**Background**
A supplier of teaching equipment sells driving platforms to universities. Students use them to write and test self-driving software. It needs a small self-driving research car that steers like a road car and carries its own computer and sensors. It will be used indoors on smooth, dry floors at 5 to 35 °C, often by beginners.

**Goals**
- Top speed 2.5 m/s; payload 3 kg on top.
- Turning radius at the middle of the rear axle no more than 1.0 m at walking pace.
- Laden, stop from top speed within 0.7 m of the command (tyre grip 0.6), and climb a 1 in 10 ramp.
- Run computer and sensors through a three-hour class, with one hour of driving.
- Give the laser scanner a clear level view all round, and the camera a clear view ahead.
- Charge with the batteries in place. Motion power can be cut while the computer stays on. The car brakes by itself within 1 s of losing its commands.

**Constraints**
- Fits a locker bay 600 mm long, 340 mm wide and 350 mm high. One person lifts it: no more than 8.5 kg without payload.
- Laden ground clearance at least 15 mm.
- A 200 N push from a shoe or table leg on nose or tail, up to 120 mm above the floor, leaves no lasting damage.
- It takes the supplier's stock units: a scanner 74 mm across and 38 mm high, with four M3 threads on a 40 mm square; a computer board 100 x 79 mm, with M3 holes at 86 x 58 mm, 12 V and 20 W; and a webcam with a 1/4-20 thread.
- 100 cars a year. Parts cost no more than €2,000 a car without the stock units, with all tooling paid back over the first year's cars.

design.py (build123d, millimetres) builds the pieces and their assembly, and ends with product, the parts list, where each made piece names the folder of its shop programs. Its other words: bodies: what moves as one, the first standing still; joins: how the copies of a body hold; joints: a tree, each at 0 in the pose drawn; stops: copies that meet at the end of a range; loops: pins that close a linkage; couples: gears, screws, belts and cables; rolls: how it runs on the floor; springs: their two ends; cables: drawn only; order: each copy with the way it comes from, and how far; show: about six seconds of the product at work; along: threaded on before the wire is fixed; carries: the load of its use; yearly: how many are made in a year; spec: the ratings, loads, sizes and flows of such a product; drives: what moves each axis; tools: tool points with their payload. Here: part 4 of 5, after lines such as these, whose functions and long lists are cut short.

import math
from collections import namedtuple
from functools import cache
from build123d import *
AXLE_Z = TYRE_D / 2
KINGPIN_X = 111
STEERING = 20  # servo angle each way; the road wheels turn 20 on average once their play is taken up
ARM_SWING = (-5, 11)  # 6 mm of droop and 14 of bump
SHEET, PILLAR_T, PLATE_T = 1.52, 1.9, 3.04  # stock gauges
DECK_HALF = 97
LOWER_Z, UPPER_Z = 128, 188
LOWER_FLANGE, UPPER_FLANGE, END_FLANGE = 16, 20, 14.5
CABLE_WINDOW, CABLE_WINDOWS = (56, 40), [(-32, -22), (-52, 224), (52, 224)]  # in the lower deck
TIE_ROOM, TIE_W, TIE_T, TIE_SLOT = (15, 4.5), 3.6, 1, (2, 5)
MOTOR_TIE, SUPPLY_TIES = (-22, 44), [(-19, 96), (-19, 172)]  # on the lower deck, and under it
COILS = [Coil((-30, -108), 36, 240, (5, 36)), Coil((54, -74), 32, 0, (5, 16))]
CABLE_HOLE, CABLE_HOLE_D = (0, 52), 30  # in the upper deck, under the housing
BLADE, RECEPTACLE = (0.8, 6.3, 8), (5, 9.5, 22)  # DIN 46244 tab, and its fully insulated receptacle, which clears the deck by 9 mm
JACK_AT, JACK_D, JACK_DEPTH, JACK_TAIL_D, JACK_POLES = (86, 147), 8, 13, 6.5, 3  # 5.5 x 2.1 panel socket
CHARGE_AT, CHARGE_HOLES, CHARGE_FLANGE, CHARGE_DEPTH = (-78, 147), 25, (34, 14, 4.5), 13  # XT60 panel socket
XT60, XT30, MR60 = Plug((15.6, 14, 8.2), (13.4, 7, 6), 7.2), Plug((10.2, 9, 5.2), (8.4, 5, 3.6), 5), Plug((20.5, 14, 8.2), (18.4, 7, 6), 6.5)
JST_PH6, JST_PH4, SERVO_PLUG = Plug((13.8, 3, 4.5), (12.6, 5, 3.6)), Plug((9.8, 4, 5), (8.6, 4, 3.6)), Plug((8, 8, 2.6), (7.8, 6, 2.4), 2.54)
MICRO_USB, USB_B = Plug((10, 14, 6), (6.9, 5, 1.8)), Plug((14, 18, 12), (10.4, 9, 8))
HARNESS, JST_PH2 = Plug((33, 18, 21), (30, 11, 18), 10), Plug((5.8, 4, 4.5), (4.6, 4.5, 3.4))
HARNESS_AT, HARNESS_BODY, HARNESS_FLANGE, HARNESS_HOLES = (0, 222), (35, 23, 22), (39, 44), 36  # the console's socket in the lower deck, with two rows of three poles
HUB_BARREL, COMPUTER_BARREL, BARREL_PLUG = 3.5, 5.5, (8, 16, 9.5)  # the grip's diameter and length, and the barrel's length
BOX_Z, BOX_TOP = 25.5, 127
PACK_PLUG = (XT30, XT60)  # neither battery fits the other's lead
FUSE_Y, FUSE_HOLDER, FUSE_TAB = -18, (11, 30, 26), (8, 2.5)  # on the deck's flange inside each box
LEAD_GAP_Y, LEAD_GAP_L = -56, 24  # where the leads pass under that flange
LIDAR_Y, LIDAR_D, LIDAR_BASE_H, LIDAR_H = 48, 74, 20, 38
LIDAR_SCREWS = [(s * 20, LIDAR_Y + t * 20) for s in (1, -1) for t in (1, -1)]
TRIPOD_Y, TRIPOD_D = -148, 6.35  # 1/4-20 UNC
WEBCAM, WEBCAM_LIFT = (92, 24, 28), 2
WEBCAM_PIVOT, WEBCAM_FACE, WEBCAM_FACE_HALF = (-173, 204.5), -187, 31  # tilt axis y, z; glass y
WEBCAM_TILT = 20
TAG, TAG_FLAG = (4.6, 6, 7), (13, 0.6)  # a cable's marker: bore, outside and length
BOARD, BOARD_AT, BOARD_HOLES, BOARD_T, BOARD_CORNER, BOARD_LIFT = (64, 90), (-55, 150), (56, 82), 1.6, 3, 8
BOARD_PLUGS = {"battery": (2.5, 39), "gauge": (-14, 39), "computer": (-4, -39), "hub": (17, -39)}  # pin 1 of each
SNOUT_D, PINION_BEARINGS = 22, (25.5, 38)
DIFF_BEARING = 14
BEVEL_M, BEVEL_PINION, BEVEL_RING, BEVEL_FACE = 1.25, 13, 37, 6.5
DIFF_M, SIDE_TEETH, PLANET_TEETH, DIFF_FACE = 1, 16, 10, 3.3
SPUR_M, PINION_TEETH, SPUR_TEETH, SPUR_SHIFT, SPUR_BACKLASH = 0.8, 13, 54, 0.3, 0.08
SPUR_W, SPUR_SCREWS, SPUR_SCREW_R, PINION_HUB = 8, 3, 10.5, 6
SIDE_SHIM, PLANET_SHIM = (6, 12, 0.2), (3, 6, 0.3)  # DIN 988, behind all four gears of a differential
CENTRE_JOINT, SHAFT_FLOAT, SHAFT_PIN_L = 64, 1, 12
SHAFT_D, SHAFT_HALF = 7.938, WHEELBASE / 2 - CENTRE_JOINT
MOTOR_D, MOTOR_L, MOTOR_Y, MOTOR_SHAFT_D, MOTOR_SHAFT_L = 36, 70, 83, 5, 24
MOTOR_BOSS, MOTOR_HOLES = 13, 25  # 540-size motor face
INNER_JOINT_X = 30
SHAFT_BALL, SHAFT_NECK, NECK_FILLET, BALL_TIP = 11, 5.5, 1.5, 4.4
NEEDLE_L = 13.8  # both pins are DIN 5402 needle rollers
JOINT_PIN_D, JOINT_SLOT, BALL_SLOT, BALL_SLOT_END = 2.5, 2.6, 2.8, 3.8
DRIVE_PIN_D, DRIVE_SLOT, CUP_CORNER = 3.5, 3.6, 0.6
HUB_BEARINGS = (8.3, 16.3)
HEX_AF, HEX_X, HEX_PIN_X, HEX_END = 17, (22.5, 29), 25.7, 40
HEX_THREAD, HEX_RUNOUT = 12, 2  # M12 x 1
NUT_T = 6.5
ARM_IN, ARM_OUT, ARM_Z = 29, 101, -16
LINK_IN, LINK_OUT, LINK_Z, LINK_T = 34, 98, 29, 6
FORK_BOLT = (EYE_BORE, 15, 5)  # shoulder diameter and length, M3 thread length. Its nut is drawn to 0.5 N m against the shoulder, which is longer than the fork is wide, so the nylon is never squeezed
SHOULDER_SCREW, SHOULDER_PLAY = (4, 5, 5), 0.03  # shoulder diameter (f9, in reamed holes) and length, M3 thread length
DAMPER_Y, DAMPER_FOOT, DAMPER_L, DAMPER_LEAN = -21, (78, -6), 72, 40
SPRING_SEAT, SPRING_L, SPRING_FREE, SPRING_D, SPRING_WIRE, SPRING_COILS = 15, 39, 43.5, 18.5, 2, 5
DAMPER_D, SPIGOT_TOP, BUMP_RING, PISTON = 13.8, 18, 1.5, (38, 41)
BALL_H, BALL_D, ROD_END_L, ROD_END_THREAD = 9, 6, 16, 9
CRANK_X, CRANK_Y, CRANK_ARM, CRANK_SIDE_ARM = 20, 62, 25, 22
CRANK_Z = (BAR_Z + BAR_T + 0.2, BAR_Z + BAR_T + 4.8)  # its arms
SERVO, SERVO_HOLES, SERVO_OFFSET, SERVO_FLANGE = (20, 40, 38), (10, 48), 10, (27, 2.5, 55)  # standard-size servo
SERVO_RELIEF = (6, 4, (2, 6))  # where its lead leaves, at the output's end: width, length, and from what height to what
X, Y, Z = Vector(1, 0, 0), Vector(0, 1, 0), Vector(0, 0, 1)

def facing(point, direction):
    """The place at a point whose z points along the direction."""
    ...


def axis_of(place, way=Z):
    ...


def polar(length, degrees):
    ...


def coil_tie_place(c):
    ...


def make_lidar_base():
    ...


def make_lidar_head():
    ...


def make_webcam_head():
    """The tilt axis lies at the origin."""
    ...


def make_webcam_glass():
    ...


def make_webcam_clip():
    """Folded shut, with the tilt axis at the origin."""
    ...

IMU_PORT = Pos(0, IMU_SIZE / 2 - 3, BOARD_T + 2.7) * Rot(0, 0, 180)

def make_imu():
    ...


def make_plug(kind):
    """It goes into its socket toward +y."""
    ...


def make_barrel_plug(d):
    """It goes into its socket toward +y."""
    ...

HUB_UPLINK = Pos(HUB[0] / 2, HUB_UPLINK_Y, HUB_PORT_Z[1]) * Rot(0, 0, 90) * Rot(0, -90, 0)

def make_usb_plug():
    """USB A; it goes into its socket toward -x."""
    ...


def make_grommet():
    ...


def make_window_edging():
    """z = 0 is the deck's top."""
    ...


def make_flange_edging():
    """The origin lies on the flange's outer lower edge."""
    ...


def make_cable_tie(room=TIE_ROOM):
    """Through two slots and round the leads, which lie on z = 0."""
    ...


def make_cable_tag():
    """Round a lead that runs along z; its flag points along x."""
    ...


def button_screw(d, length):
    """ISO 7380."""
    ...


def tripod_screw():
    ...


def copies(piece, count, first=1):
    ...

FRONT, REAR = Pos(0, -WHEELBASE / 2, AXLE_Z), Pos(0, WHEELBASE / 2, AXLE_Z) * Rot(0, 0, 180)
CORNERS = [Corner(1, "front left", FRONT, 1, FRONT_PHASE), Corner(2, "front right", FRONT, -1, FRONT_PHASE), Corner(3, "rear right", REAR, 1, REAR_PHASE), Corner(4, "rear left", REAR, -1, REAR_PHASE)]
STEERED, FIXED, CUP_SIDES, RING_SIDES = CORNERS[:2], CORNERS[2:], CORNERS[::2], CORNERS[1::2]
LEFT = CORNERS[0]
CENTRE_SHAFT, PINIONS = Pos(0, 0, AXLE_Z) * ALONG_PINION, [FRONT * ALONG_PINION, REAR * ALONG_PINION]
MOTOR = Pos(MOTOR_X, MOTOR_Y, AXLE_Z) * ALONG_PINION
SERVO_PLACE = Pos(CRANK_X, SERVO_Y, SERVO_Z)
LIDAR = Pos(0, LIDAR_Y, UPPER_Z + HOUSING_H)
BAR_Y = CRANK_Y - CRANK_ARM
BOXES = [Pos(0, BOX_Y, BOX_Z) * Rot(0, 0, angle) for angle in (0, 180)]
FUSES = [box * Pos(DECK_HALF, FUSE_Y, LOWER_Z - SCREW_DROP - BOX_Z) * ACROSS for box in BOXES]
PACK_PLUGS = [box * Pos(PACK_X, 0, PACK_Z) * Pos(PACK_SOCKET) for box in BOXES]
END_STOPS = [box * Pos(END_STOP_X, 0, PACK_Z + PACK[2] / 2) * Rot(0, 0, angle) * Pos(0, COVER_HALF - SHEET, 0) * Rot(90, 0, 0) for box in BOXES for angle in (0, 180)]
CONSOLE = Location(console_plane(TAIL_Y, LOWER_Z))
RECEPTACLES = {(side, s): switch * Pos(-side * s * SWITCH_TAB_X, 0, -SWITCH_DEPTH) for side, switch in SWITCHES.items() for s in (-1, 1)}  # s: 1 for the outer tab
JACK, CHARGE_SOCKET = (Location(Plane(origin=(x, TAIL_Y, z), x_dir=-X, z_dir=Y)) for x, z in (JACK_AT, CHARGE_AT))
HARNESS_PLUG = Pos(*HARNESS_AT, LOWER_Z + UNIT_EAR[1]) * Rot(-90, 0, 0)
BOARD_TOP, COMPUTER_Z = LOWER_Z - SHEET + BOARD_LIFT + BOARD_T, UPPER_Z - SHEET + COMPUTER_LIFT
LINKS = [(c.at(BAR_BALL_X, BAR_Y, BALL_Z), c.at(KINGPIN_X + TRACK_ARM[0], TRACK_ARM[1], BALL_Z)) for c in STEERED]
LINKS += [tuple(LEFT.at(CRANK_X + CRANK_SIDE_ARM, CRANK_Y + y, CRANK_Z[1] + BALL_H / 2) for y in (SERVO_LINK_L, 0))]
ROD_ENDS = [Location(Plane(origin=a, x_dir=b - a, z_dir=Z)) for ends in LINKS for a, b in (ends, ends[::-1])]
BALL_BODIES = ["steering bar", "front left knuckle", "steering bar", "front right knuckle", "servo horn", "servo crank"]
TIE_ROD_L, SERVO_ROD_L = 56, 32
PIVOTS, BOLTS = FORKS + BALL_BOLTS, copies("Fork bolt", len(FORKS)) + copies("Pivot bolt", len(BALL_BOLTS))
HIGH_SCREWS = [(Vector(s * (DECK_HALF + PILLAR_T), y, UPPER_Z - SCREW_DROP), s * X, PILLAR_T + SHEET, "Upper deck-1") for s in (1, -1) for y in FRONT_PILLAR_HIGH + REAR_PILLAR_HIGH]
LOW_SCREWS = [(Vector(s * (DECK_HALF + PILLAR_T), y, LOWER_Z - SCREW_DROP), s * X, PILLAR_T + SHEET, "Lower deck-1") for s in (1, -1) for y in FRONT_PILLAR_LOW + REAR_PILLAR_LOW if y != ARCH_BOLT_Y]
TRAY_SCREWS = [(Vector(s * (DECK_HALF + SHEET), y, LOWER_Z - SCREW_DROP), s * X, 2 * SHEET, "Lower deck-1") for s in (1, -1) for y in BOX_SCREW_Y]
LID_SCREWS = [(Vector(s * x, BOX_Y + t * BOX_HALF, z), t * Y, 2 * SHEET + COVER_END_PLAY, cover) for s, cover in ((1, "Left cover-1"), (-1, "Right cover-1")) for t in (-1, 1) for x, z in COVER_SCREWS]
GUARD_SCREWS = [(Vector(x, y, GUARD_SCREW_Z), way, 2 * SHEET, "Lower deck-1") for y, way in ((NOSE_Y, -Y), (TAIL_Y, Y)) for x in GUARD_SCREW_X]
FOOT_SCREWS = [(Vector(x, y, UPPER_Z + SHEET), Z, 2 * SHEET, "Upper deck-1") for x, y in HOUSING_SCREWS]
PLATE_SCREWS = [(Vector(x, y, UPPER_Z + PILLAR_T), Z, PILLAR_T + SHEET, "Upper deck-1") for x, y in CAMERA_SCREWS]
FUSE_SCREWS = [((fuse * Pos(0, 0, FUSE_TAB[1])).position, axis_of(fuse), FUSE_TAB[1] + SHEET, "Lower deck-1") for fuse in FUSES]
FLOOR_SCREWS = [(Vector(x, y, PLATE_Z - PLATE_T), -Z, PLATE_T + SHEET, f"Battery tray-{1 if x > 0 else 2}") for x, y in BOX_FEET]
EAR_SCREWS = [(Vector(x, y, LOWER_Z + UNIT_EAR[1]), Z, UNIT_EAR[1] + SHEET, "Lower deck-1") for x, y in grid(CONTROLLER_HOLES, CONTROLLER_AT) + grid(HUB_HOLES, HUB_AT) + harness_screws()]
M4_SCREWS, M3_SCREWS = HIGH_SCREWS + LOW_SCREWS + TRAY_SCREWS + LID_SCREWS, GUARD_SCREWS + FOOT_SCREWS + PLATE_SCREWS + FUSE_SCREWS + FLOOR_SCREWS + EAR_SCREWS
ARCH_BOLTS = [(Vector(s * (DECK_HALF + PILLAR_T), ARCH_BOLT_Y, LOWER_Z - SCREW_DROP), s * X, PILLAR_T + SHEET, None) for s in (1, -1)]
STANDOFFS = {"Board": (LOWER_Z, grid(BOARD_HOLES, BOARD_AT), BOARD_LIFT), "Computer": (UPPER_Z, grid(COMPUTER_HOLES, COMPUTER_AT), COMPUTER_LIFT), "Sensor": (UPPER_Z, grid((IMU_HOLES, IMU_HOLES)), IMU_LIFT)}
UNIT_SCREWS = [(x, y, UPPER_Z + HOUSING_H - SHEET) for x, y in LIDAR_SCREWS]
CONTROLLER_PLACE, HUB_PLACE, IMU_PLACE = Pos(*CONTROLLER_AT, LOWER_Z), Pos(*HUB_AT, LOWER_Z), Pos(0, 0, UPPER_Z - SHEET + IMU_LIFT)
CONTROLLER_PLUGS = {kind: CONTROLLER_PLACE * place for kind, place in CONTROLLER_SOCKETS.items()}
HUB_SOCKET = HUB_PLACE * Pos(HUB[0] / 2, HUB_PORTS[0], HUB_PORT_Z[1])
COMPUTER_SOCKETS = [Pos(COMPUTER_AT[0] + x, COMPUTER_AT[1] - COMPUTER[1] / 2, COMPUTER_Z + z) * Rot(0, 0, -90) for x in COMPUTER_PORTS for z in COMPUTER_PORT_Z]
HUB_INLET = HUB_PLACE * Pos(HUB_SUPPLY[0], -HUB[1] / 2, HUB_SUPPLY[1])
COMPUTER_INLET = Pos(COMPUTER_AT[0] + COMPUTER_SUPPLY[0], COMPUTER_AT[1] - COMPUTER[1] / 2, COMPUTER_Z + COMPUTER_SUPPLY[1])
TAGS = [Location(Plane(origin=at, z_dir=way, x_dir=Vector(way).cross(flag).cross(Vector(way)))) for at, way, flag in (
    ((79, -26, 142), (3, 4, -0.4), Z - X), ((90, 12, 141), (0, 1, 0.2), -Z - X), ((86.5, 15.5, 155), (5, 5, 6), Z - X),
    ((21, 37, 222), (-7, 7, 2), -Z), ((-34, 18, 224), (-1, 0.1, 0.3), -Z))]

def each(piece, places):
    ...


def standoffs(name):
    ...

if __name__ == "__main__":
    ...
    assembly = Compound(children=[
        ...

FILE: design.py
        IMU_PLACE * make_imu(),  # Inertial sensor-1
        *standoffs("Board"),  # Board standoff
        *standoffs("Computer"),  # Computer standoff
        *standoffs("Sensor"),  # Sensor standoff
        *each(button_screw(3, 6), [Pos(x, y, deck - SHEET + length + BOARD_T) for deck, holes, length in STANDOFFS.values() for x, y in holes]),  # Board screw
        *each(button_screw(3, 6), [facing(point, -Z) for point in UNIT_SCREWS]),  # Unit screw
        *each(make_usb_plug(), [HUB_SOCKET, *COMPUTER_SOCKETS[:3]]),  # USB plug
        COMPUTER_SOCKETS[3] * make_usb_plug(),  # Uplink plug-1
        HUB_PLACE * HUB_UPLINK * make_plug(USB_B),  # Upstream plug-1
        HUB_INLET * make_barrel_plug(HUB_BARREL),  # Hub supply plug-1
        COMPUTER_INLET * make_barrel_plug(COMPUTER_BARREL),  # Computer supply plug-1
        CONTROLLER_PLUGS[MR60] * make_plug(MR60),  # Phase plug-1
        CONTROLLER_PLUGS[JST_PH6] * make_plug(JST_PH6),  # Hall plug-1
        CONTROLLER_PLUGS[SERVO_PLUG] * make_plug(SERVO_PLUG),  # Servo plug-1
        CONTROLLER_PLUGS[MICRO_USB] * make_plug(MICRO_USB),  # Micro USB plug-1
        IMU_PLACE * IMU_PORT * make_plug(JST_PH4),  # Sensor plug-1
        *each(make_cable_tag(), TAGS),  # Cable tag
        Pos(*CABLE_HOLE, UPPER_Z) * make_grommet(),  # Grommet-1
        *each(make_window_edging(), [Pos(x, y, LOWER_Z) for x, y in CABLE_WINDOWS]),  # Window edging
        *each(make_flange_edging(), [box * Pos(DECK_HALF, LEAD_GAP_Y, LOWER_Z - LOWER_FLANGE - BOX_Z) for box in BOXES]),  # Flange edging
        *each(make_cable_tie(), [Pos(*MOTOR_TIE, LOWER_Z)] + [Pos(x, y, LOWER_Z - SHEET) * Rot(180, 0, 0) for x, y in SUPPLY_TIES]),  # Cable tie
        Pos(0, 0, LOWER_Z) * coil_tie_place(COILS[0]) * make_cable_tie(COILS[0].room),  # Long coil tie-1
        Pos(0, 0, LOWER_Z) * coil_tie_place(COILS[1]) * make_cable_tie(COILS[1].room),  # Short coil tie-1
        LIDAR * make_lidar_base(),  # Lidar base-1
        LIDAR * make_lidar_head(),  # Lidar head-1
        Pos(0, *WEBCAM_PIVOT) * make_webcam_clip(),  # Webcam clip-1
        Pos(0, *WEBCAM_PIVOT) * make_webcam_head(),  # Webcam head-1
        Pos(0, WEBCAM_FACE + 1, WEBCAM_PIVOT[1] + WEBCAM_LIFT + WEBCAM[2] / 2) * Rot(90, 0, 0) * make_webcam_glass(),  # Webcam glass-1
        facing((0, TRIPOD_Y, UPPER_Z), -Z) * tripod_screw(),  # Tripod screw-1
    ])


# The product

GREY, BLACK, NYLON, STEEL, ANODISED = "#666560 paint", "blackened steel", "black plastic", "steel", "black anodised"
SHEET_ALLOY, BAR_ALLOY = "aluminium 5052-H32", "aluminium 6061-T6"


def made(name, material, finish, **more):
    return {name: {"folder": name.lower().replace(" ", "_"), "material": material, "finish": finish, **more}}


def bought(name, what, finish=BLACK, **more):
    return {name: {"bought": what, "finish": finish, **more}}


def thread(d, pitch, start, end, male=False):
    return {"male": male, "d": d, "pitch": pitch, "from": list(start), "to": list(end)}


def blind(spots, depth):
    return [thread(3, 0.5, (x, y, 0), (x, y, depth)) for x, y in spots]


DAMPER = "oil damper 76 mm extended, 12.5 mm stroke, with threaded preload collar and a bushed 4 mm eye"
WHEEL = "1/8-scale GT wheel 102 x 43 for a 17 mm hexagon, glued, with foam insert"
MOTOR_NAME = "sensored brushless motor 3670, two poles, wound for 600 rpm/V, 11.1 V 20 A"
SERVO_NAME = "standard steering servo 5 V 2 A, 2 Nm, metal gears"
LIDAR_NAME = "360 degree laser scanner 74 x 38 with its motor, USB 5 V 2 W"
WEBCAM_NAME = "1080p webcam on a clip with a torque hinge, USB 5 V"
ROD_END_NAME = "M3 ball link, 6 mm ball"

PIECES = {}
for entry in [
    *[made(name, SHEET_ALLOY, GREY) for name in ("Lower deck", "Upper deck", "Front pillar", "Rear pillar", "Front guard", "Rear guard", "Battery tray", "Left cover", "Right cover", "Housing", "Camera plate")],
    *[made(name, BAR_ALLOY, ANODISED) for name in ("Chassis plate", "Deck post", "Motor mount", "Crank post", "Steering bar", "Chassis brace", "Centre shaft", "Differential cup")],
    *[made(name, BAR_ALLOY, "aluminium") for name in ("Hub spacer", "Pinion spacer")],
    made("Wheel hexagon", "aluminium 7075-T6", "clear anodised aluminium", threads=[thread(HEX_THREAD, 1, (0, 0, HEX_X[1] + HEX_RUNOUT), (0, 0, HEX_END), True)]),
    made("Wheel nut", "aluminium 7075-T6", "dark grey anodised", threads=[thread(HEX_THREAD, 1, (0, 0, 0), (0, 0, NUT_T))]),
    *[made(name, "PA12", NYLON) for name in ("Gear case", "Gear cover", "Gear guard", "Bumper", "Rear bumper", "End stop", "Tower", "Left arm", "Right arm", "Upper link", "Caster block", "Rear carrier", "Knuckle", "Damper foot", "Servo crank", "Idler crank", "Servo mount")],
    *[made(name, "case-hardening steel 16MnCr5", BLACK) for name in ("Outdrive", "Half shaft")],
    *[made(name, "alloy steel 42CrMo4", BLACK) for name in ("Stub axle", "Drive cup", "Spur cup")],
    *[made(name, "stainless steel 303", "stainless steel") for name in ("Inner pin", "Outer pin")],
    made("Joint barrel", "phosphor bronze", "bronze"),
    made("Spur gear", "acetal (POM)", "white plastic"),
    made("Spring", "spring steel", BLACK),
    made("Differential gasket", "card", "green card"),
    *[made(name, "foam", "dark grey foam") for name in ("Foam pad", "End pad", "Liner")],
    made("Power board", "FR4", "green"),
    bought("Body screw M4", "ISO7380 M4x6"), bought("Press nut M4", "CLINCH M4", "zinc steel"), bought("Body screw M3", "ISO7380 M3x6"), bought("Press nut M3", "CLINCH M3", "zinc steel"),
    bought("Arch bolt", "ISO7380 M4x10"), bought("Arch nut", "ISO10511 M4", "zinc steel"), bought("Cup screw", "ISO4026 M4x5"), bought("Spur screw", "ISO7380 M3x12"), bought("Socket screw", "ISO7380 M3x6"),
    bought("Board screw", "ISO7380 M3x6"), bought("Unit screw", "ISO7380 M3x6"), bought("Post screw", "ISO7380 M3x8"), bought("Saver screw", "ISO7380 M3x8"), bought("Side gear screw", "ISO7380 M2.5x6"),
    bought("Ring gear screw", "ISO10642 M2.5x10"), bought("Plate screw", "ISO10642 M3x10"), bought("Motor screw", "ISO4762 M3x10"), bought("Pivot bolt", "ISO4762 M3x20"), bought("Lock nut", "ISO10511 M3", "zinc steel"),
    *[bought(f"{name} screw", "TAPPING 2.9x13") for name in ("Case", "Tower", "Servo", "Bumper")], bought("Brace screw", "TAPPING 2.9x16"), bought("Pinion screw", "ISO4026 M3x4"),
    bought("Mount screw", "ISO7380 M3x10"), bought("Jam nut", "ISO4035 M3", "zinc steel"), bought("Wheel washer", "serrated safety washer S12, 13 x 18 x 1", material="spring steel"),
    bought("Foot screw", "countersunk tapping screw ST2.9 x 13, ISO 14586", material="steel", threads=[thread(2.9, -1.1, (0, 0, -1.3), (0, 0, -13), True)]),
    *[bought(name, f"socket shoulder screw {d} x {length}, M3", material="steel", threads=[thread(3, 0.5, (0, 0, -length), (0, 0, -length - end), True)])
      for name, (d, length, end) in (("Shoulder screw", SHOULDER_SCREW), ("Fork bolt", FORK_BOLT))],
    bought("Tripod screw", "button head tripod screw 1/4-20 x 7", material="steel", threads=[thread(TRIPOD_D, 1.27, (0, 0, 0), (0, 0, -7), True)]),
    bought("Kingpin insert", "INSERT M3x6", "brass"), bought("Tie rod", f"ROD M3x{TIE_ROD_L}", "stainless steel"), bought("Servo rod", f"ROD M3x{SERVO_ROD_L}", "stainless steel"),
    *[bought(f"{name} standoff", f"STANDOFF M3x{length}", "zinc steel") for name, (_, _, length) in STANDOFFS.items()],
    bought("Planet pin", "hardened dowel pin 3 x 30, ISO 8734", STEEL, material="hardened steel"), bought("Shaft pin", "ISO2338 3x12", STEEL),
    *[bought(f"{name} shim", f"shim ring {d} x {outside} x {t}, DIN 988", STEEL, material="spring steel") for name, (d, outside, t) in (("Side", SIDE_SHIM), ("Planet", PLANET_SHIM))],
    *[bought(name, f"hardened needle roller {d} x {NEEDLE_L}, DIN 5402", STEEL, material="hardened steel") for name, d in (("Drive pin", DRIVE_PIN_D), ("Joint pin", JOINT_PIN_D))],
    bought("Hexagon pin", "ISO2338 2.5x16", STEEL),
    bought("Inner clip", "DIN6799 3.2"), bought("Outer clip", "DIN6799 2.3"), bought("O-ring", "ORING 6x1.5", "black rubber", material="rubber NBR"),
    *[bought(f"Bearing {size} {ring}", f"BEARING {size}", STEEL) for size in (688, 6800) for ring in ("inner", "outer")],
    bought("Ring gear", "hardened bevel ring gear, module 1.25, 37 teeth", STEEL, material="hardened steel"),
    bought("Bevel pinion", "hardened bevel pinion on an 8 mm g6 shaft with a flat, module 1.25, 13 teeth", STEEL, material="hardened steel"),
    bought("Side gear", "hardened differential side gear, module 1, 16 teeth", STEEL, material="hardened steel"),
    bought("Planet", "hardened differential planet gear, module 1, 10 teeth", STEEL, material="hardened steel"),
    bought("Motor pinion", "hardened pinion, module 0.8, 13 teeth, 5 mm bore", material="hardened steel", threads=[thread(3, 0.5, (MOTOR_SHAFT_D / 2, 0, -PINION_HUB / 2), (6, 0, -PINION_HUB / 2))]),
    bought("Motor", MOTOR_NAME, "#26357a paint", material="aluminium", grams=230, threads=blind([(s * MOTOR_HOLES / 2, 0) for s in (1, -1)], -7)),
    bought("Motor rotor", MOTOR_NAME, STEEL, material="steel", grams=75),
    bought("Servo", SERVO_NAME, NYLON, material="PA6-GF30", grams=56),
    bought("Servo output", SERVO_NAME, "brass", material="steel", grams=6, threads=[thread(3, 0.5, (0, 0, SERVO[2] + 4.5), (0, 0, SERVO[2] - 2.5))]),
    bought("Servo saver", "servo saver horn, 25 teeth, 22 mm", NYLON, material="PA6-GF30", grams=5),
    bought("Rod end", ROD_END_NAME, NYLON, material="PA6", threads=[thread(3, 0.5, (ROD_END_L, 0, 0), (ROD_END_L - ROD_END_THREAD - 0.5, 0, 0))]),
    bought("Pivot ball", ROD_END_NAME, STEEL, material="steel"),
    bought("Damper body", DAMPER, ANODISED, material="aluminium", grams=17),
    bought("Damper rod", DAMPER, "chrome", material="steel", grams=3, threads=[thread(3, -0.5, (0, 0, SPIGOT_TOP), (0, 0, SPIGOT_TOP - 9), True)]),
    bought("Rim", WHEEL, NYLON, material="PA6-GF30"), bought("Tyre", WHEEL, "black rubber", material="rubber NR"), bought("Tyre insert", WHEEL, "dark grey foam", material="foam", grams=7),
    bought("Computer battery", "lithium-ion battery pack 4S 16.8 V 14 Ah with XT30 socket; its protection circuit has a cell balancer and a thermistor", "#1d3f7a plastic", material="PVC", grams=1000),
    bought("Drive battery", "lithium-polymer battery pack 3S 11.1 V 15 Ah with XT60 socket; its protection circuit has a cell balancer and a thermistor", NYLON, material="PVC", grams=950),
    *[bought(name, what, "yellow plastic", material="PA6", grams=grams) for name, what, grams in (("Battery plug", "XT60 plug, 60 A", 4), ("Small battery plug", "XT30 plug, 30 A", 2), ("Phase plug", "MR60 three-pole plug, 60 A", 6))],
    bought("Charge socket", "XT60 panel socket, 60 A", "yellow plastic", material="PA6", grams=8,
           threads=[thread(3, 0.5, (s * CHARGE_HOLES / 2, 0, -SHEET), (s * CHARGE_HOLES / 2, 0, -SHEET - CHARGE_FLANGE[2])) for s in (1, -1)]),
    bought("Charge jack", "JACK 5.5x2.1", NYLON), bought("Jack nut", "ISO4035 M8x1", "zinc steel"), bought("Jack boot", "heat-shrink sleeve 9 x 17", "white plastic", material="LDPE"),
    bought("Harness socket", "keyed panel socket, 6 poles at 10 mm, 40 A each, with shrouded crimp contacts", NYLON, material="PA6", grams=24),
    bought("Harness plug", "keyed latching plug of a lead, 6 poles at 10 mm, 40 A each, with crimp contacts", NYLON, material="PA6", grams=18),
    bought("Blade receptacle", "fully insulated crimp terminal, 6.3 mm blade receptacle, 32 A", "white plastic", material="PA6", grams=1.5),
    bought("Strap", "hook-and-loop battery strap 20 x 300", "black fabric", material="fabric", grams=4),
    bought("Charge gauge", "self-adhesive charge gauge for 4 cells", "#c8c8c8 plastic", material="PC", grams=4),
    bought("Gauge socket", "JST PH socket of a lead, 2 poles, in a self-adhesive holder", "white plastic", material="PA6", grams=1),
    bought("Motor controller", "programmable brushless motor controller 8 to 60 V, 80 A, with sensor input, 5 V 3 A servo output and USB", "#1e1f24 paint", material="aluminium", grams=200),
    bought("USB hub", "powered USB 3.0 hub 5 V, type B upstream socket, with gamepad receiver", NYLON, material="ABS", grams=110),
    bought("Computer", "embedded Linux computer 100 x 79 with heat sink and fan, 12 V 20 W", NYLON, material="aluminium", grams=180),
    bought("Inertial sensor", "nine-axis inertial sensor module, USB 5 V", "#b5402f plastic", material="FR4", grams=6),
    *[bought(name, f"mini blade fuse holder with fuse {amps} A 32 V", NYLON, material="PA6", grams=12) for name, amps in (("Computer fuse", 7.5), ("Drive fuse", 30))],
    bought("Switch", "snap-in rocker switch 30 x 22, 30 A 24 V DC", NYLON, material="PA6", grams=16),
    bought("Drive switch", "red snap-in rocker switch 30 x 22, 30 A 24 V DC", "#7c1c18 plastic", material="PA6", grams=16),
    bought("Switch label", "printed self-adhesive label 36 x 22: Red switch: stop the car first. On a slope, chock a wheel first", "yellow plastic", material="PVC"),
    bought("USB plug", "moulded USB A plug of a lead", NYLON, material="PVC", grams=5),
    bought("Uplink plug", "moulded USB 3.0 A plug of a lead", "#1f6fc0 plastic", material="PVC", grams=5),
    bought("Upstream plug", "moulded USB 3.0 B plug of a lead", "#1f6fc0 plastic", material="PVC", grams=6),
    *[bought(name, f"moulded {what} plug of a lead", NYLON, material="PVC", grams=3) for name, what in (("Micro USB plug", "micro USB"), ("Hub supply plug", "3.5 x 1.35 barrel"), ("Computer supply plug", "5.5 x 2.5 barrel"))],
    *[bought(name, f"JST PH plug of a lead, {poles} poles", "white plastic", material="PA6", grams=1) for name, poles in (("Hall plug", 6), ("Sensor plug", 4), ("Gauge plug", 2))],
    bought("Servo plug", "keyed servo plug of a lead, 3 poles", NYLON, material="PA6", grams=1),
    bought("Cable tag", "flag marker for a cable", "yellow plastic", material="PVC"),
    bought("Grommet", "rubber grommet for a 30 mm hole", "black rubber", material="rubber"),
    *[bought(name, "adhesive-lined rubber edging strip for 1.5 mm sheet", "black rubber", material="rubber") for name in ("Window edging", "Flange edging")],
    *[bought(name, f"cable tie 3.6 x {length}", NYLON, material="PA6") for name, length in (("Cable tie", 100), ("Short coil tie", 100), ("Long coil tie", 140))],
    bought("Lidar base", LIDAR_NAME, "#26272b plastic", material="ABS", grams=115, threads=blind([(x, y - LIDAR_Y) for x, y in LIDAR_SCREWS], 6)),
    bought("Lidar head", LIDAR_NAME, "#26272b plastic", material="ABS", grams=75),
    bought("Webcam clip", WEBCAM_NAME, NYLON, material="ABS", grams=80,
           threads=[thread(TRIPOD_D, 1.27, *[(0, TRIPOD_Y - WEBCAM_PIVOT[0], UPPER_Z + PILLAR_T - WEBCAM_PIVOT[1] + depth) for depth in (0, 6.5)])]),
    bought("Webcam head", WEBCAM_NAME, NYLON, material="ABS", grams=76),
    bought("Webcam glass", WEBCAM_NAME, "#4a4747 plastic", material="acrylic", grams=4),
]:
    PIECES.update(entry)

SPUR_RATIO, BEVEL_RATIO = SPUR_TEETH / PINION_TEETH, BEVEL_RING / BEVEL_PINION  # 11.8 to 1 together
BODIES = {
    "frame": ["Chassis plate-1"],
    "rotor": ["Motor rotor-1", "Motor pinion-1", "Pinion screw-1"],
    "rear pinion": ["Bevel pinion-2", "Pinion spacer-2", *copies("Bearing 688 inner", 2, 11), "Spur cup-1", "Cup screw-2", "Spur gear-1", *copies("Spur screw", SPUR_SCREWS)],
    "centre shaft": ["Centre shaft-1", *copies("Shaft pin", 2)],
    "front pinion": ["Bevel pinion-1", "Pinion spacer-1", *copies("Bearing 688 inner", 2, 9), "Drive cup-1", "Cup screw-1"],
    "servo horn": ["Servo output-1", "Servo saver-1", "Saver screw-1"],
    "servo link": ["Servo rod-1", *copies("Rod end", 2, 5), *copies("Jam nut", 2, 5)],
    "servo crank": ["Servo crank-1"],
    "idler crank": ["Idler crank-1"],
    "steering bar": ["Steering bar-1", *copies("Shoulder screw", 2, 5)],
    "lidar head": ["Lidar head-1"],
    "webcam head": ["Webcam head-1", "Webcam glass-1"],
}
JOINS, AXES, LOOPS, COUPLES, SPRINGS, STOPS = [], [], [], [], [], []


def hinge(name, on, moves, at, axis, **more):
    AXES.append({"name": name, "type": "hinge", "on": on, "moves": moves, "at": list(at), "axis": list(axis), **more})


def ball(name, on, moves, ends):
    AXES.append({"name": name, "type": "ball", "on": on, "moves": moves, "at": list(ends[0]), "axis": list((ends[1] - ends[0]).normalized())})


def loop(first, second, at, axis, **more):
    LOOPS.append({"between": [first, second], "at": list(at), "axis": list(axis), **more})


def mesh(follows, drive, ratio, *between):
    COUPLES.append({"follows": follows, "drive": drive, "ratio": ratio, "between": list(between)})


def join(how, pieces, host):
    JOINS.extend([piece, host, how] for piece in pieces)


hinge("drive", "frame", "rear differential", REAR.position, X)
hinge("rear pinion", "frame", "rear pinion", (PINIONS[1] * Pos(0, 0, PINION_BEARINGS[1])).position, Y)
mesh("rear pinion", "drive", BEVEL_RATIO, "Bevel pinion-2", "Ring gear-2")
AXES.append({"name": "centre shaft", "type": "slide", "on": "rear pinion", "moves": "centre shaft", "at": [0, SHAFT_HALF, AXLE_Z], "axis": list(Y), "range": [-SHAFT_FLOAT, SHAFT_FLOAT]})
STOPS += [{"joint": "centre shaft", "at": s * SHAFT_FLOAT, "between": pair} for s, pair in ((-1, ["Shaft pin-1", "Drive cup-1"]), (1, ["Shaft pin-2", "Spur cup-1"]))]
hinge("front pinion", "frame", "front pinion", (PINIONS[0] * Pos(0, 0, PINION_BEARINGS[1])).position, Y)
mesh("front pinion", "rear pinion", 1, "Drive cup-1", "Shaft pin-1")
hinge("front differential", "frame", "front differential", FRONT.position, X)
mesh("front differential", "front pinion", 1 / BEVEL_RATIO, "Ring gear-1", "Bevel pinion-1")
hinge("motor", "frame", "rotor", MOTOR.position, Y)
mesh("motor", "rear pinion", -SPUR_RATIO, "Motor pinion-1", "Spur gear-1")
hinge("steering", "frame", "servo horn", (SERVO_PLACE * Pos(0, 0, SERVO[2])).position, Z, range=[-STEERING, STEERING])
ball("servo link", "servo horn", "servo link", LINKS[2])
hinge("servo crank", "frame", "servo crank", LEFT.at(CRANK_X, CRANK_Y, CRANK_Z[0]), Z)
hinge("idler crank", "frame", "idler crank", LEFT.at(-CRANK_X, CRANK_Y, CRANK_Z[0]), Z)
hinge("steering bar", "servo crank", "steering bar", LEFT.at(CRANK_X, BAR_Y, CRANK_Z[0]), Z)
loop("servo link", "servo crank", LINKS[2][1], Z, type="ball")
loop("steering bar", "idler crank", LEFT.at(-CRANK_X, BAR_Y, CRANK_Z[0]), Z)
hinge("lidar", "frame", "lidar head", (LIDAR * Pos(0, 0, LIDAR_BASE_H)).position, Z)
hinge("camera tilt", "frame", "webcam head", (0, *WEBCAM_PIVOT), X, range=[-WEBCAM_TILT, WEBCAM_TILT], holds_by=["Webcam clip-1", "Webcam head-1"])

for cup_side, ring_side in zip(CUP_SIDES, RING_SIDES):
    end = "front" if cup_side.front else "rear"
    diff, planets, middle = f"{end} differential", cup_side.shared("Planet", 2), cup_side.at(0, 0, 0)
    (cup,), (ring,), (pin,), (case,), (cover,) = (cup_side.shared(piece) for piece in ("Differential cup", "Ring gear", "Planet pin", "Gear case", "Gear cover"))
    BODIES[diff] = [cup, ring, pin, *cup_side.shared("Differential gasket"), *cup_side.shared("Ring gear screw", 4)]
    BODIES[diff] += [copy for piece in ("Bearing 6800 inner", "O-ring", "Side shim", "Planet shim") for copy in cup_side.shared(piece, 2)]
    for c in (cup_side, ring_side):
        BODIES[c.body("outdrive")] = [c.copy("Outdrive"), c.copy("Side gear"), c.copy("Side gear screw")]
        hinge(c.body("outdrive"), diff, c.body("outdrive"), c.at(DIFF_BEARING, 0, 0), c.out)
    for k, (planet, s) in enumerate(zip(planets, (1, -1)), 1):
        name, way = f"{end} planet {k}", axis_of(cup_side.spin(0), s * X)
        BODIES[name] = [planet]
        hinge(name, diff, name, middle + way * 8, way)
        mesh(name, cup_side.body("outdrive"), -SIDE_TEETH / PLANET_TEETH, planet, cup_side.copy("Side gear"))
    mesh(ring_side.body("outdrive"), f"{end} planet 1", -PLANET_TEETH / SIDE_TEETH, ring_side.copy("Side gear"), planets[0])
    join("press", [pin, cup_side.copy("Bearing 6800 inner")], cup)
    join("press", [ring_side.copy("Bearing 6800 inner")], ring)
    join("press", copies("Bearing 688 outer", 2, 9 if cup_side.front else 11), case)
    for half in (case, cover):
        join("press", cup_side.shared("Inner pin", 2), half)


def lower_arm(c):
    return c.shared("Left arm" if c.side > 0 else "Right arm")[0]


def carrier(c):
    return c.copy("Caster block") if c.front else f"Rear carrier-{c.number - 2}"


for c in CORNERS:
    body, along, spin = c.body, c.out.cross(Z), c.spin(0)
    bearing_body, bearing_piece = (body("knuckle"), c.copy("Knuckle")) if c.front else (body("carrier"), carrier(c))
    BODIES["frame"] += [c.copy("Inner pin"), *c.pair("Inner clip")]
    BODIES.update({
        body("arm"): [lower_arm(c), c.copy("Outer pin"), *c.pair("Outer clip")], body("carrier"): [carrier(c)], body("link"): [c.copy("Upper link")],
        body("damper"): [c.copy("Damper body"), c.copy("Spring")], body("damper rod"): [c.copy("Damper rod"), c.copy("Damper foot")],
        body("wheel"): [c.copy(piece) for piece in ("Stub axle", "Hub spacer", "Wheel hexagon", "Hexagon pin", "Rim", "Tyre", "Tyre insert", "Wheel washer", "Wheel nut")] + c.pair("Bearing 688 inner"),
        body("joint"): [c.copy("Joint barrel"), c.copy("Joint pin")], body("half shaft"): [c.copy("Half shaft"), c.copy("Drive pin")]})
    hinge(body("suspension"), "frame", body("arm"), c.at(ARM_IN, 0, ARM_Z), along, range=list(ARM_SWING))
    hinge(body("carrier"), body("arm"), body("carrier"), c.at(ARM_OUT, 0, ARM_Z), along)
    hinge(body("link"), "frame", body("link"), c.at(LINK_IN, 0, LINK_Z), along)
    loop(body("link"), body("carrier"), c.at(LINK_OUT, 0, LINK_Z), along)
    hinge(body("damper"), "frame", body("damper"), c.damper(DAMPER_L).position, along)
    AXES.append({"name": body("stroke"), "type": "slide", "on": body("damper"), "moves": body("damper rod"), "at": list(c.damper(PISTON[0]).position), "axis": list(axis_of(c.damper()))})
    loop(body("damper rod"), body("arm"), c.damper().position, along)
    SPRINGS.append({"copy": c.copy("Spring"), "from": [body("damper rod"), list(c.damper(SPRING_SEAT).position)], "to": [body("damper"), list(c.damper(SPRING_SEAT + SPRING_L).position)]})
    STOPS.extend({"joint": body("suspension"), "at": swing, "between": [c.copy("Damper rod"), c.copy("Damper body")]} for swing in ARM_SWING)
    if c.front:
        BODIES[body("knuckle")] = [c.copy("Knuckle"), *c.pair("Kingpin insert"), *c.pair("Shoulder screw")]
        BODIES[body("tie rod")] = [c.copy("Tie rod"), *c.pair("Rod end"), *c.pair("Jam nut")]
        hinge(body("kingpin"), body("carrier"), body("knuckle"), c.at(KINGPIN_X, 0, 0), Z)
        ball(body("tie rod"), "steering bar", body("tie rod"), LINKS[c.number - 1])
        loop(body("tie rod"), body("knuckle"), LINKS[c.number - 1][1], Z, type="ball")
        join("press", c.pair("Kingpin insert"), c.copy("Knuckle"))  # melted in
    BODIES[bearing_body] += c.pair("Bearing 688 outer")
    hinge(body("wheel"), bearing_body, body("wheel"), c.at(KINGPIN_X + HUB_BEARINGS[1], 0, 0), X)
    hinge(body("joint pin"), body("wheel"), body("joint"), c.at(KINGPIN_X, 0, 0), axis_of(spin, X))
    hinge(body("barrel"), body("joint"), body("half shaft"), c.at(KINGPIN_X, 0, 0), axis_of(spin, Y))
    for x in (0, SHAFT_NECK / 2):  # the inner ball slides in the outdrive's bore, and its pin in the slots
        loop(body("outdrive"), body("half shaft"), (spin * Pos(x, 0, INNER_JOINT_X)).position, axis_of(spin, X), type="slot", along=list(c.out))
    join("press", c.pair("Bearing 688 outer"), bearing_piece)
    join("press", [c.copy("Outer pin")], lower_arm(c))
    join("press", [c.copy("Hexagon pin")], c.copy("Stub axle"))
    join("glue", [c.copy("Tyre")], c.copy("Rim"))
    join("press", [c.copy("Drive pin")], c.copy("Half shaft"))
    join("press", [c.copy("Joint pin")], c.copy("Joint barrel"))

for k, (bolt, (_, body, *_)) in enumerate(zip(BOLTS, PIVOTS), 1):
    BODIES[body] += [bolt, f"Lock nut-{k}"]
for k, body in enumerate(BALL_BODIES, 1):
    BODIES[body].append(f"Pivot ball-{k}")

def press_nuts(sheet):
    """The press nuts of a sheet, each with the way from which it is pressed in."""
    return [(f"Press nut M{d}-{k}", -way) for d, screws in ((3, M3_SCREWS), (4, M4_SCREWS)) for k, (_, way, _, host) in enumerate(screws, 1) if host == sheet]


for sheet in ("Lower deck-1", "Upper deck-1", "Left cover-1", "Right cover-1", *copies("Battery tray", 2)):
    join("press", [nut for nut, _ in press_nuts(sheet)], sheet)
join("press", copies("Board standoff", 4), "Lower deck-1")
join("press", copies("Computer standoff", 4) + copies("Sensor standoff", 4), "Upper deck-1")
join("press", copies("Shaft pin", 2), "Centre shaft-1")
for k, (pack, cover) in enumerate((("Computer battery-1", "Left cover-1"), ("Drive battery-1", "Right cover-1"))):
    join("glue", copies("End stop", 2, 2 * k + 1), cover)
    join("glue", [*copies("Foam pad", 2, 2 * k + 1), f"Liner-{k + 1}"], f"Battery tray-{k + 1}")
    for held in (pack, f"Battery tray-{k + 1}"):
        join("tie", copies("Strap", 2, 2 * k + 1), held)  # closed by hook and loop
for k in range(1, len(END_STOPS) + 1):
    join("glue", [f"End pad-{k}"], f"End stop-{k}")
join("glue", ["Charge gauge-1", "Gauge socket-1"], "Computer battery-1")
join("press", ["Jack boot-1"], "Charge jack-1")  # shrunk on
join("snap", ["Switch-1", "Drive switch-1"], "Rear guard-1")
join("glue", ["Switch label-1"], "Rear guard-1")
join("snap", ["Grommet-1"], "Upper deck-1")
join("glue", copies("Window edging", len(CABLE_WINDOWS)) + copies("Flange edging", 2), "Lower deck-1")
COIL_TIES = ["Long coil tie-1", "Short coil tie-1"]
join("tie", copies("Cable tie", 3) + COIL_TIES, "Lower deck-1")
MOTOR_PLUGS, COMPUTER_PLUGS = ["Phase plug-1", "Hall plug-1", "Servo plug-1", "Micro USB plug-1"], [*copies("USB plug", 3, 2), "Uplink plug-1", "Computer supply plug-1"]
for unit, plugs in {"Computer battery-1": ["Small battery plug-1"], "Drive battery-1": ["Battery plug-1"], "Motor controller-1": ["Battery plug-2", *MOTOR_PLUGS],
                    "USB hub-1": ["USB plug-1", "Upstream plug-1", "Hub supply plug-1"], "Computer-1": COMPUTER_PLUGS, "Inertial sensor-1": ["Sensor plug-1"],
                    "Harness socket-1": ["Harness plug-1"], "Gauge socket-1": ["Gauge plug-1"], "Switch-1": copies("Blade receptacle", 2), "Drive switch-1": copies("Blade receptacle", 2, 3)}.items():
    join("press", plugs, unit)  # plugged in by hand
# The differentials are filled with silicone oil; the gear cases, the drive cups and the half shafts' joints are greased
# Screws in tapped metal go in with medium threadlocker, which is not listed as a join


# Order of assembly

def put(pieces, way=None, travel=30):
    pieces = [pieces] if isinstance(pieces, str) else pieces
    return {"put": pieces, "from": list(way), "travel": travel} if way else {"put": pieces}


def group(name, steps, way, travel):
    """Built aside, and then put in as one."""
    return [{"group": name, "steps": steps}, put(f"@{name}", way, travel)]


def by_way(pieces, travel):
    """One step for all the copies that come from the same way."""
    ways = {}
    for piece, way in pieces:
        ways.setdefault(tuple(round(v) for v in way), []).append(piece)
    return [put(names, way, travel) for way, names in ways.items()]


def screw_in(screws):
    d, every = (4, M4_SCREWS) if screws[0] in M4_SCREWS else (3, M3_SCREWS)
    return by_way([(f"Body screw M{d}-{every.index(screw) + 1}", screw[1]) for screw in screws], 12)


def bolt_up(job):
    k, way = next((k, pivot[3]) for k, pivot in enumerate(PIVOTS, 1) if pivot[0] == job)
    nut = {"put": [f"Lock nut-{k}"], "path": [list(-6 * way), [0, 0, 70]]} if job.endswith("foot") else put(f"Lock nut-{k}", -way, 8)
    return [put(BOLTS[k - 1], way, 22), nut]


def bearing(size, number, way, travel=12):
    return put([f"Bearing {size} inner-{number}", f"Bearing {size} outer-{number}"], way, travel)


def output_steps(c):
    return [bearing(6800, c.number, c.out), put(c.copy("Outdrive"), c.out, 20), put(c.copy("O-ring"), -c.out), put(c.copy("Side shim"), -c.out), put(c.copy("Side gear"), -c.out), put(c.copy("Side gear screw"), -c.out)]


def gearbox_steps(c, other):
    end, seat = c.name.split()[0], 9 if c.front else 11
    lid = [put(c.shared("Ring gear")), *output_steps(other)]
    differential = [put(c.shared("Differential cup")), *output_steps(c), put(c.shared("Planet shim", 2), other.out), put(c.shared("Planet", 2), other.out), put(c.shared("Planet pin"), axis_of(c.spin(0), X), 35),
                    put(c.shared("Differential gasket"), other.out, 10), *group(f"{end} ring gear", lid, other.out, 20), put(c.shared("Ring gear screw", 4), other.out)]
    cup = [put("Drive cup-1", c.inward, 15)] if c.front else [put("Spur cup-1", c.inward, 15), put("Spur gear-1", c.inward, 15), put(copies("Spur screw", SPUR_SCREWS), c.inward, 15)]
    pinion = [bearing(688, seat, -c.inward, 35), put(c.shared("Pinion spacer"), c.inward, 15), bearing(688, seat + 1, c.inward), put(c.shared("Bevel pinion"), -c.inward, 62), *cup, put(c.shared("Cup screw"), Z, 8)]
    return group(f"{end} gearbox", [put(c.shared("Gear case")), *pinion, *group(f"{end} differential", differential, -c.inward, 30),
                                    put(c.shared("Gear cover"), -c.inward), put(c.shared("Case screw", 4), -c.inward, 40)], -c.inward, 20)


def corner_steps(c):
    pin_way = axis_of(c.spin(0), X)
    shaft = [put(c.copy("Half shaft")), put(c.copy("Joint barrel"), axis_of(c.spin(0), Y), 12), put(c.copy("Stub axle"), c.out, 12), put(c.copy("Joint pin"), pin_way, 16)]
    hub = [put(c.copy("Knuckle") if c.front else carrier(c)), bearing(688, 2 * c.number - 1, -c.out, 35), put(c.copy("Hub spacer"), c.out, 12), bearing(688, 2 * c.number, c.out),
           *group(c.body("half shaft"), shaft, -c.out, 60), put(c.copy("Wheel hexagon"), c.out, 20), put(c.copy("Hexagon pin"), pin_way, 20)]
    if c.front:
        top, bottom = c.pair("Shoulder screw")
        hub[1:1] = [put(insert, s * Z, 8) for insert, s in zip(c.pair("Kingpin insert"), (1, -1))]
        hub += [put(carrier(c), -c.out, 100), put(top, Z, 12), put(bottom, -Z, 12)]
    hub.append(put(c.copy("Drive pin"), pin_way, 16))
    damper = [put([c.copy("Damper body"), c.copy("Damper rod")]), put(c.copy("Spring"), -axis_of(c.damper()), 50), put(c.copy("Damper foot"), -axis_of(c.damper()), 15)]
    return [put(lower_arm(c), c.out, 20), put(c.copy("Inner pin"), -c.inward, 62), put(c.pair("Inner clip"), Z, 8), put(c.copy("Upper link"), Z, 20), *bolt_up(c.body("link inside")),
            *group(c.body("hub"), hub, c.out, 90), put(c.copy("Outer pin"), -c.inward, 40), put(c.pair("Outer clip"), Z, 8),
            *group(c.body("damper"), damper, axis_of(c.damper(), X), 60), *bolt_up(c.body("damper head")), *bolt_up(c.body("damper foot")), *bolt_up(c.body("link outside"))]


def link_steps(number, rod, way, travel):
    ends = [2 * number - 1, 2 * number]
    steps = [put(rod), *[put(pieces, -axis_of(ROD_ENDS[k - 1], X), 12) for k in ends for pieces in (f"Jam nut-{k}", [f"Rod end-{k}", f"Pivot ball-{k}"])]]
    return [*group(f"link {number}", steps, way, travel), *bolt_up(f"ball {ends[0]}"), *bolt_up(f"ball {ends[1]}")]


def on_side(s, screws):
    return [screw for screw in screws if screw[0].X * s > 0]


def tray_steps(s, tray):
    number = (3 - s) // 2
    box = [put(tray), *by_way(press_nuts(tray), 5), put(copies("Foam pad", 2, 2 - s), Z, 110), put(f"Liner-{number}", Z, 110)]
    return [*group(f"tray {number}", box, s * X, 40), *screw_in(on_side(s, TRAY_SCREWS)), *screw_in(on_side(s, FLOOR_SCREWS))]


def pack_steps(s, pack, plugs, cover):
    """The battery slides in over the tray's lip, under the fuse holder. plugs: each with the way from which it goes in."""
    first = 2 - s
    ends = [put(f"{piece}-{k}", axis_of(END_STOPS[k - 1]), 10) for k in (first, first + 1) for piece in ("End stop", "End pad")]
    return [{"put": [pack], "path": [[0, 0, 2.5], [s * 60, 0, 0]]}, {"put": copies("Strap", 2, first), "in_place": "wound"}, *[put(plug, way, 8) for plug, way in plugs],
            *group(cover[:-2].lower(), [put(cover), *by_way(press_nuts(cover), 5), *ends], Z, 110), *screw_in(on_side(s, LID_SCREWS))]


def wheel_steps(c):
    return [put([c.copy(piece) for piece in ("Rim", "Tyre", "Tyre insert")], c.out, 55), put(c.copy("Wheel washer"), c.out, 12), put(c.copy("Wheel nut"), c.out, 12)]


ORDER = [
    put("Chassis plate-1"),
    *group("drive line", [put("Centre shaft-1"), put(copies("Shaft pin", 2), Z, 15), *gearbox_steps(*STEERED), *gearbox_steps(*FIXED)], Z, 30),
    put(copies("Foot screw", 8), -Z, 15),
    *group("motor", [put("Motor mount-1"), put(["Motor-1", "Motor rotor-1"], -Y), put(copies("Motor screw", 2), Y, 15), put("Motor pinion-1", Y, 20), put("Pinion screw-1", Z, 8)], -X, 80),
    put(copies("Mount screw", 2), -Z, 12), put("Gear guard-1", -X, 60), put(copies("Foot screw", 2, 11), -Z, 15),
    put(copies("Tower", 2), Z), put(copies("Tower screw", 4), Z, 40),
    *[step for c in CORNERS for step in corner_steps(c)],
    put(copies("Crank post", 2), Z, 70), put(copies("Plate screw", 2, 5), -Z, 12),
    *group("bellcranks", [put("Steering bar-1"), put(["Servo crank-1", "Idler crank-1"], Z), put(copies("Shoulder screw", 2, 5), Z, 12)], Z, 40),
    *link_steps(1, "Tie rod-1", X, 130), *link_steps(2, "Tie rod-2", -X, 130),
    put("Chassis brace-1", Z), put(copies("Brace screw", 4) + copies("Post screw", 2, 5), Z, 20),
    *group("servo", [put("Servo mount-1"), put(["Servo-1", "Servo output-1"], -X, 25), put(copies("Servo screw", 4), Z, 20), put("Servo saver-1", Z, 10), put("Saver screw-1", Z, 12)], Z, 60),
    put(copies("Foot screw", 2, 9), -Z, 15),
    *link_steps(3, "Servo rod-1", Z, 30),
    put(copies("Deck post", 4), Z), put(copies("Plate screw", 4), -Z, 12),
    *group("lower deck", [put("Lower deck-1"), *by_way(press_nuts("Lower deck-1"), 5), put(copies("Board standoff", 4), -Z, 10), put(["Motor controller-1", "USB hub-1", "Power board-1", "Harness socket-1"], Z),
                          *screw_in(EAR_SCREWS), put(copies("Board screw", 4), Z, 10), put("Computer fuse-1", X), put("Drive fuse-1", -X), *screw_in(FUSE_SCREWS),
                          put(copies("Flange edging", 2), -Z, 6), {"put": copies("Window edging", len(CABLE_WINDOWS)), "in_place": "wound"}, {"put": copies("Cable tie", 3), "in_place": "tied"}], Z, 30),
    put(copies("Post screw", 4), Z, 12),
    put([*MOTOR_PLUGS, "Hub supply plug-1"], -Y, 12), put("Battery plug-2", Y, 12), put(["USB plug-1", "Upstream plug-1"], X, 12), {"put": COIL_TIES, "in_place": "tied"},
    *tray_steps(1, "Battery tray-1"), *tray_steps(-1, "Battery tray-2"),
    *group("upper deck", [
        put("Upper deck-1"), *by_way(press_nuts("Upper deck-1"), 5), put(copies("Computer standoff", 4) + copies("Sensor standoff", 4), -Z, 10), put("Grommet-1", Z, 6),
        put(["Computer-1", "Inertial sensor-1"], Z), put(copies("Board screw", 8, 5), Z, 40),
        put("Camera plate-1", Z), *screw_in(PLATE_SCREWS), put(["Webcam clip-1", "Webcam head-1", "Webcam glass-1"], Z), put("Tripod screw-1", -Z, 12),
        put(["Front pillar-1", "Rear pillar-1"], X), put(["Front pillar-2", "Rear pillar-2"], -X), *screw_in(HIGH_SCREWS)], Z, 80),
    *screw_in(LOW_SCREWS),
    *[step for k, (_, way, *_) in enumerate(ARCH_BOLTS, 1) for step in (put(f"Arch bolt-{k}", way, 12), {"put": [f"Arch nut-{k}"], "path": [list(-8 * way), [0, 0, -20], list(80 * way)]})],
    # The leads are drawn through the grommet and plugged in while the computer lies open
    put(COMPUTER_PLUGS, -Y, 12), put("Sensor plug-1", Y, 6), {"put": copies("Cable tag", len(TAGS)), "in_place": "wound"},
    *group("housing", [put("Housing-1"), put(["Lidar base-1", "Lidar head-1"], Z), put(copies("Unit screw", 4), -Z, 10)], Z, 60), *screw_in(FOOT_SCREWS),
    put("Bumper-1", -Y), put(copies("Bumper screw", 2), -Y, 50), put("Rear bumper-1", Y), put(copies("Bumper screw", 2, 3), Y, 50),
    put("Front guard-1", -Y),
    # The rear guard is wired on the bench. Its one plug goes in while it is held behind the car, on its leads' service loops
    {"put": ["Harness plug-1"], "path": [[0, 0, 16], [0, 45, 0]]},
    *group("rear guard", [put("Rear guard-1"), put("Switch label-1", axis_of(CONSOLE), 10), put(["Switch-1", "Drive switch-1"], axis_of(CONSOLE)), put("Charge jack-1", Y), put("Jack nut-1", -Y, 15), put("Jack boot-1", -Y, 10),
                          put("Charge socket-1", -Y, 10), put(copies("Socket screw", 2), Y, 10), put(copies("Blade receptacle", len(RECEPTACLES)), -axis_of(CONSOLE), 10)], Y, 45),
    *screw_in(GUARD_SCREWS),
    # The batteries go in only when all the wiring is done and both switches are off
    {"group": "computer battery", "steps": [put("Computer battery-1"), put("Charge gauge-1", X, 10), put("Gauge socket-1", Z, 10)]},
    *pack_steps(1, "@computer battery", [("Gauge plug-1", -X), ("Small battery plug-1", -Y)], "Left cover-1"),
    *pack_steps(-1, "Drive battery-1", [("Battery plug-1", Y)], "Right cover-1"),
    *[step for c in CORNERS for step in wheel_steps(c)],
]


# Cables

def lead(d, finish, *points, start="frame"):
    """A cable through the points, which it passes in the direction from the one before to the one after."""
    points = [Vector(p) for p in points]
    ways = [(points[min(k + 1, len(points) - 1)] - points[max(k - 1, 0)]).normalized() for k in range(len(points))]
    return {"d": d, "finish": finish, "through": [["frame" if k else start, list(p), list(w)] for k, (p, w) in enumerate(zip(points, ways))]}


def laid(d, finish, *corners, before=()):
    """A lead in straight runs from corner to corner, with bends of a little over three diameters' radius. before: the points that it passes on its way to the first."""
    corners = [Vector(p) for p in corners]
    ways = [(b - a).normalized() for a, b in zip(corners, corners[1:])]
    through = [(corners[0], ways[0])]
    for corner, a, b in zip(corners[1:], ways, ways[1:]):
        cut = LEAD_BEND * d * math.tan(math.radians(a.get_angle(b) / 2))
        through += [(corner - a * cut, a), (corner + b * cut, b)]
    through.append((corners[-1], ways[-1]))
    start = lead(d, finish, *before, corners[0])["through"][:-1] if before else []
    return {"d": d, "finish": finish, "through": start + [["frame", list(p), list(w)] for p, w in through]}


def coil(c, z, start, turns, rise, way=1):
    """Spare length, wound up on the deck."""
    steps = round(6 * turns)
    return [(c.middle[0] + x, c.middle[1] + y, z + rise * k / steps) for k in range(steps + 1) for x, y in [polar(c.r, start + way * 60 * k)]]


def leaving(point, way, length=6):
    """The straight start of a cable at a terminal."""
    return [Vector(point), Vector(point) + way * length]


def reaching(point, way, length=6):
    return leaving(point, way, length)[::-1]


def on_board(name):
    return Vector(BOARD_AT[0] + BOARD_PLUGS[name][0], BOARD_AT[1] + BOARD_PLUGS[name][1], BOARD_TOP)


def pole(place, kind, k=0, length=3):
    """The start of a lead at the back of a plug, so many pitches from its middle."""
    return leaving((place * Pos(k * kind.pitch, -kind.grip[1], 0)).position, axis_of(place, -Y), length)


def on_controller(kind, k=0):
    return pole(CONTROLLER_PLUGS[kind], kind, k)


def barrel_tail(place):
    return leaving((place * Pos(0, -BARREL_PLUG[1], 0)).position, -Y, 4)


def plug_tail(place):
    return (place * Pos(18, 0, 0)).position


def on_harness(side, k, shift=0):
    """x and y of a pole. The drive (side -1) has the front row and the computer the rear one. k: -1 from the battery, 0 minus, 1 to the load. shift: beside another lead in one crimp."""
    return HARNESS_AT[0] + shift - side * k * HARNESS.pitch, HARNESS_AT[1] + side * HARNESS.pitch / 2


def under_socket(side, k, z, shift=0):
    """From the level z up into a pole of the harness socket."""
    return [(*on_harness(side, k, shift), level) for level in (z, LOWER_Z - HARNESS_BODY[2])]


def on_tab(side, s, length, up=0):
    """Straight out of a switch's receptacle."""
    return leaving((RECEPTACLES[side, s] * Pos(0, up, -RECEPTACLE[2])).position, -axis_of(CONSOLE), length)


def on_inlet(side, s, length):
    """Straight from a pole of the charge jack (side 1) or the charge socket. s: 1 for plus, which lies nearer the middle."""
    place, pitch, depth = (JACK, JACK_POLES, JACK_DEPTH) if side > 0 else (CHARGE_SOCKET, XT60.pitch, CHARGE_DEPTH)
    return leaving((place * Pos(side * s * pitch / 2, 0, -depth)).position, -Y, length)


def service_loop(d, finish, side, k, level, turn_y, end):
    """From the harness plug up to its level, forward to turn_y, outward, and back down to the rear guard."""
    (x, y), (terminal, corner) = on_harness(side, k), end
    return laid(d, finish, (x, y, HARNESS_PLUG.position.Z + HARNESS.grip[1]), (x, y, level), (x, turn_y, level), (corner.X, turn_y, level), (corner.X, corner.Y - LOOP_RAMP, level), corner, terminal)


def console_leads(side, d, charge_d, level):
    """One battery's half of the console: to its switch and back, and to its charge socket, whose plus shares the inner tab's crimp."""
    (tab, bend), (plus, turn_in) = on_tab(side, -1, 3.2 * charge_d + 1, -d / 2), on_inlet(side, 1, 18)
    return [service_loop(d, RED, side, -1, level, LOOP_Y[0], on_tab(side, -1, TAB_RUN, charge_d / 2)), service_loop(d, RED, side, 1, level, LOOP_Y[1], on_tab(side, 1, TAB_RUN)),
            service_loop(charge_d, DARK, side, 0, level + LOOP_STEP, LOOP_Y[2], on_inlet(side, -1, 26)), laid(charge_d, RED, tab, bend, (plus.X, bend.Y, bend.Z), turn_in, plus)]


def board_end(name, x, y):
    """Up through the rear window at y, and over into a pin of a header that lies x from its first."""
    pin = on_board(name) + X * x
    return [(pin.X, y, BOARD_ARCH_Z), (pin.X, pin.Y, BOARD_ARCH_Z), pin]


def controller_end(k, z):
    """From the level z up through the rear window, and over into the controller's battery plug."""
    pin, y = on_controller(XT60, k)[0], on_harness(-1, 0)[1]
    return [(pin.X, y, z), (pin.X, y, pin.Z), pin]


def tagged(k):
    return [(TAGS[k] * Pos(0, 0, s * TAG[2] / 2)).position for s in (-1, 0, 1)]


def in_box(k, *points):
    """Points of the left box, moved to box k."""
    return [(BOXES[k] * Pos(x, y, z - BOX_Z)).position for x, y, z in points]


def plug_pole(k, s, length=3):
    return pole(PACK_PLUGS[k], PACK_PLUG[k], s / 2, length)


def fuse_end(k, s, length=4):
    return leaving((FUSES[k] * Pos(0, FUSE_TAB[0] + FUSE_HOLDER[1] * (1 + s) / 2, FUSE_HOLDER[2] / 2)).position, axis_of(FUSES[k], s * Y), length)


def from_fuse(k):
    return [*fuse_end(k, -1), *in_box(k, (109, -30, 117), (104, -43, 110.5), (92, -51, 105))]


def from_minus(k):
    return [*plug_pole(k, 1), *in_box(k, (123, 0, 109.5), (120, -40, 109), (109, -58, 108.5), (94, -62, 105.5))]


def tied(x):
    """A lead's way under the lower deck, through both ties; x is from their middle."""
    (middle, first), (_, last) = SUPPLY_TIES
    return [(middle + x, y, LOWER_Z - SHEET - TIE_ROOM[1] / 2) for y in (first - 8, first + 8, last - 8, last + 8)]


RED, DARK, BLUE, YELLOW = "red rubber", "black rubber", "#1f6fc0 plastic", "yellow rubber"
MOTOR_END = MOTOR_Y - MOTOR_L
LEAD_BEND, BOARD_ARCH_Z, TAB_RUN = 3.1, 154, 7
LOOP_Y, LOOP_STEP, LOOP_RAMP = (176, 166, 186), 12, 20  # the console's service loops let the rear guard come 60 mm back with its plug in
SERVO_LEAD = (SERVO_PLACE * Pos(0, SERVO_OFFSET - SERVO[1] / 2 - SERVO_RELIEF[1], sum(SERVO_RELIEF[2]) / 2)).position

# Supply rails. Each battery has its fuse beside it, and is charged in its box through that fuse, from its own kind of socket on the console.
#   11.1 V, 22 A: drive battery, 30 A fuse, XT60 charge socket (12.6 V, 8 A), red switch, motor controller.
#   5 V, 3 A: motor controller to the servo.
#   12 to 16.8 V, 3.3 A: computer battery, 7.5 A fuse, charge jack (16.8 V, 3 A), black switch, power board with its 5 A fuse.
#   12 V, 2.2 A: power board to the computer with its fan and USB sensors.   5 V, 1.5 A: power board to the USB hub.   0.25 A fuse: power board to the charge gauge.
# The console hangs on one six-pole plug, which has for each battery its plus, its switched plus and its minus; the live contacts lie shrouded in the deck's socket.
# Each solder pole of the two charge sockets takes one lead, under heat-shrink. The gauge stays on its battery, and is unplugged in the box.
# Motor: three phase leads (20 A peak) and the Hall sensor lead go to the controller. Servo: its three wires go to the controller.
# Stopping: the controller brakes the car when the gamepad's hold-to-run button is let go, or 0.5 s after the last command. The red switch then isolates motor and servo, and leaves the computer on.
# USB: lidar, webcam and inertial sensor go to the computer; the controller goes to a downstream socket of the hub, and the hub's upstream socket to the computer.
CABLES = [
    *[laid(d, RED, *plug_pole(k, -1, 7), *fuse_end(k, 1, 7)[::-1]) for k, d in enumerate((2.5, 3.5))],
    laid(3.5, RED, tied(-2.1)[-1], (-21.1, 188.5, 124), (-32.4, 199.5, 122), (-32.4, 217, 122), (-32.4, 217, 94), *under_socket(-1, -1, 94), before=[*from_fuse(1), (-70, 55, 105), (-42, 58, 111), (-24, 72, 120), *tied(-2.1)[:-1]]),
    laid(3.5, DARK, tied(-5.6)[-1], (-24.6, 186.5, 124), (-39.6, 199.5, 122), (-39.6, 217, 122), (-39.6, 217, 88), *under_socket(-1, 0, 88, -1.8), before=[*from_minus(1), (-70, 66, 106), (-42, 68, 114), (-27, 78, 122), *tied(-5.6)[:-1]]),
    laid(3.5, RED, *under_socket(-1, 1, 94)[::-1], *controller_end(0.5, 94)),
    laid(3.5, DARK, *under_socket(-1, 0, 88, 1.8)[::-1], *controller_end(-0.5, 88)),
    laid(2.5, RED, tied(5.6)[-1], (-13.4, 187, 124), (26, 203, 117), (26, 227, 117), (26, 227, 97), *under_socket(1, -1, 97), before=[*from_fuse(0), (72, -38, 108), (40, 10, 116), (-2, 60, 121), (-12, 78, 123.5), *tied(5.6)[:-1]]),
    laid(2.5, DARK, tied(3.1)[-1], (-15.9, 189.5, 124), (22, 205, 117), (22, 233, 117), (22, 233, 91), *under_socket(1, 0, 91, 1.3), before=[*from_minus(0), (70, -46, 106), (36, 6, 114), (-6, 58, 120), (-14.7, 77.5, 123.3), *tied(3.1)[:-1]]),
    laid(2.5, RED, *under_socket(1, 1, 97)[::-1], (-52.5, 227, 97), (-52.5, 209, 118), *board_end("battery", 0, 209)),
    laid(2.5, DARK, *under_socket(1, 0, 91, -1.3)[::-1], (-56.5, 227, 91), (-56.5, 209, 118), *board_end("battery", -3.96, 209)),
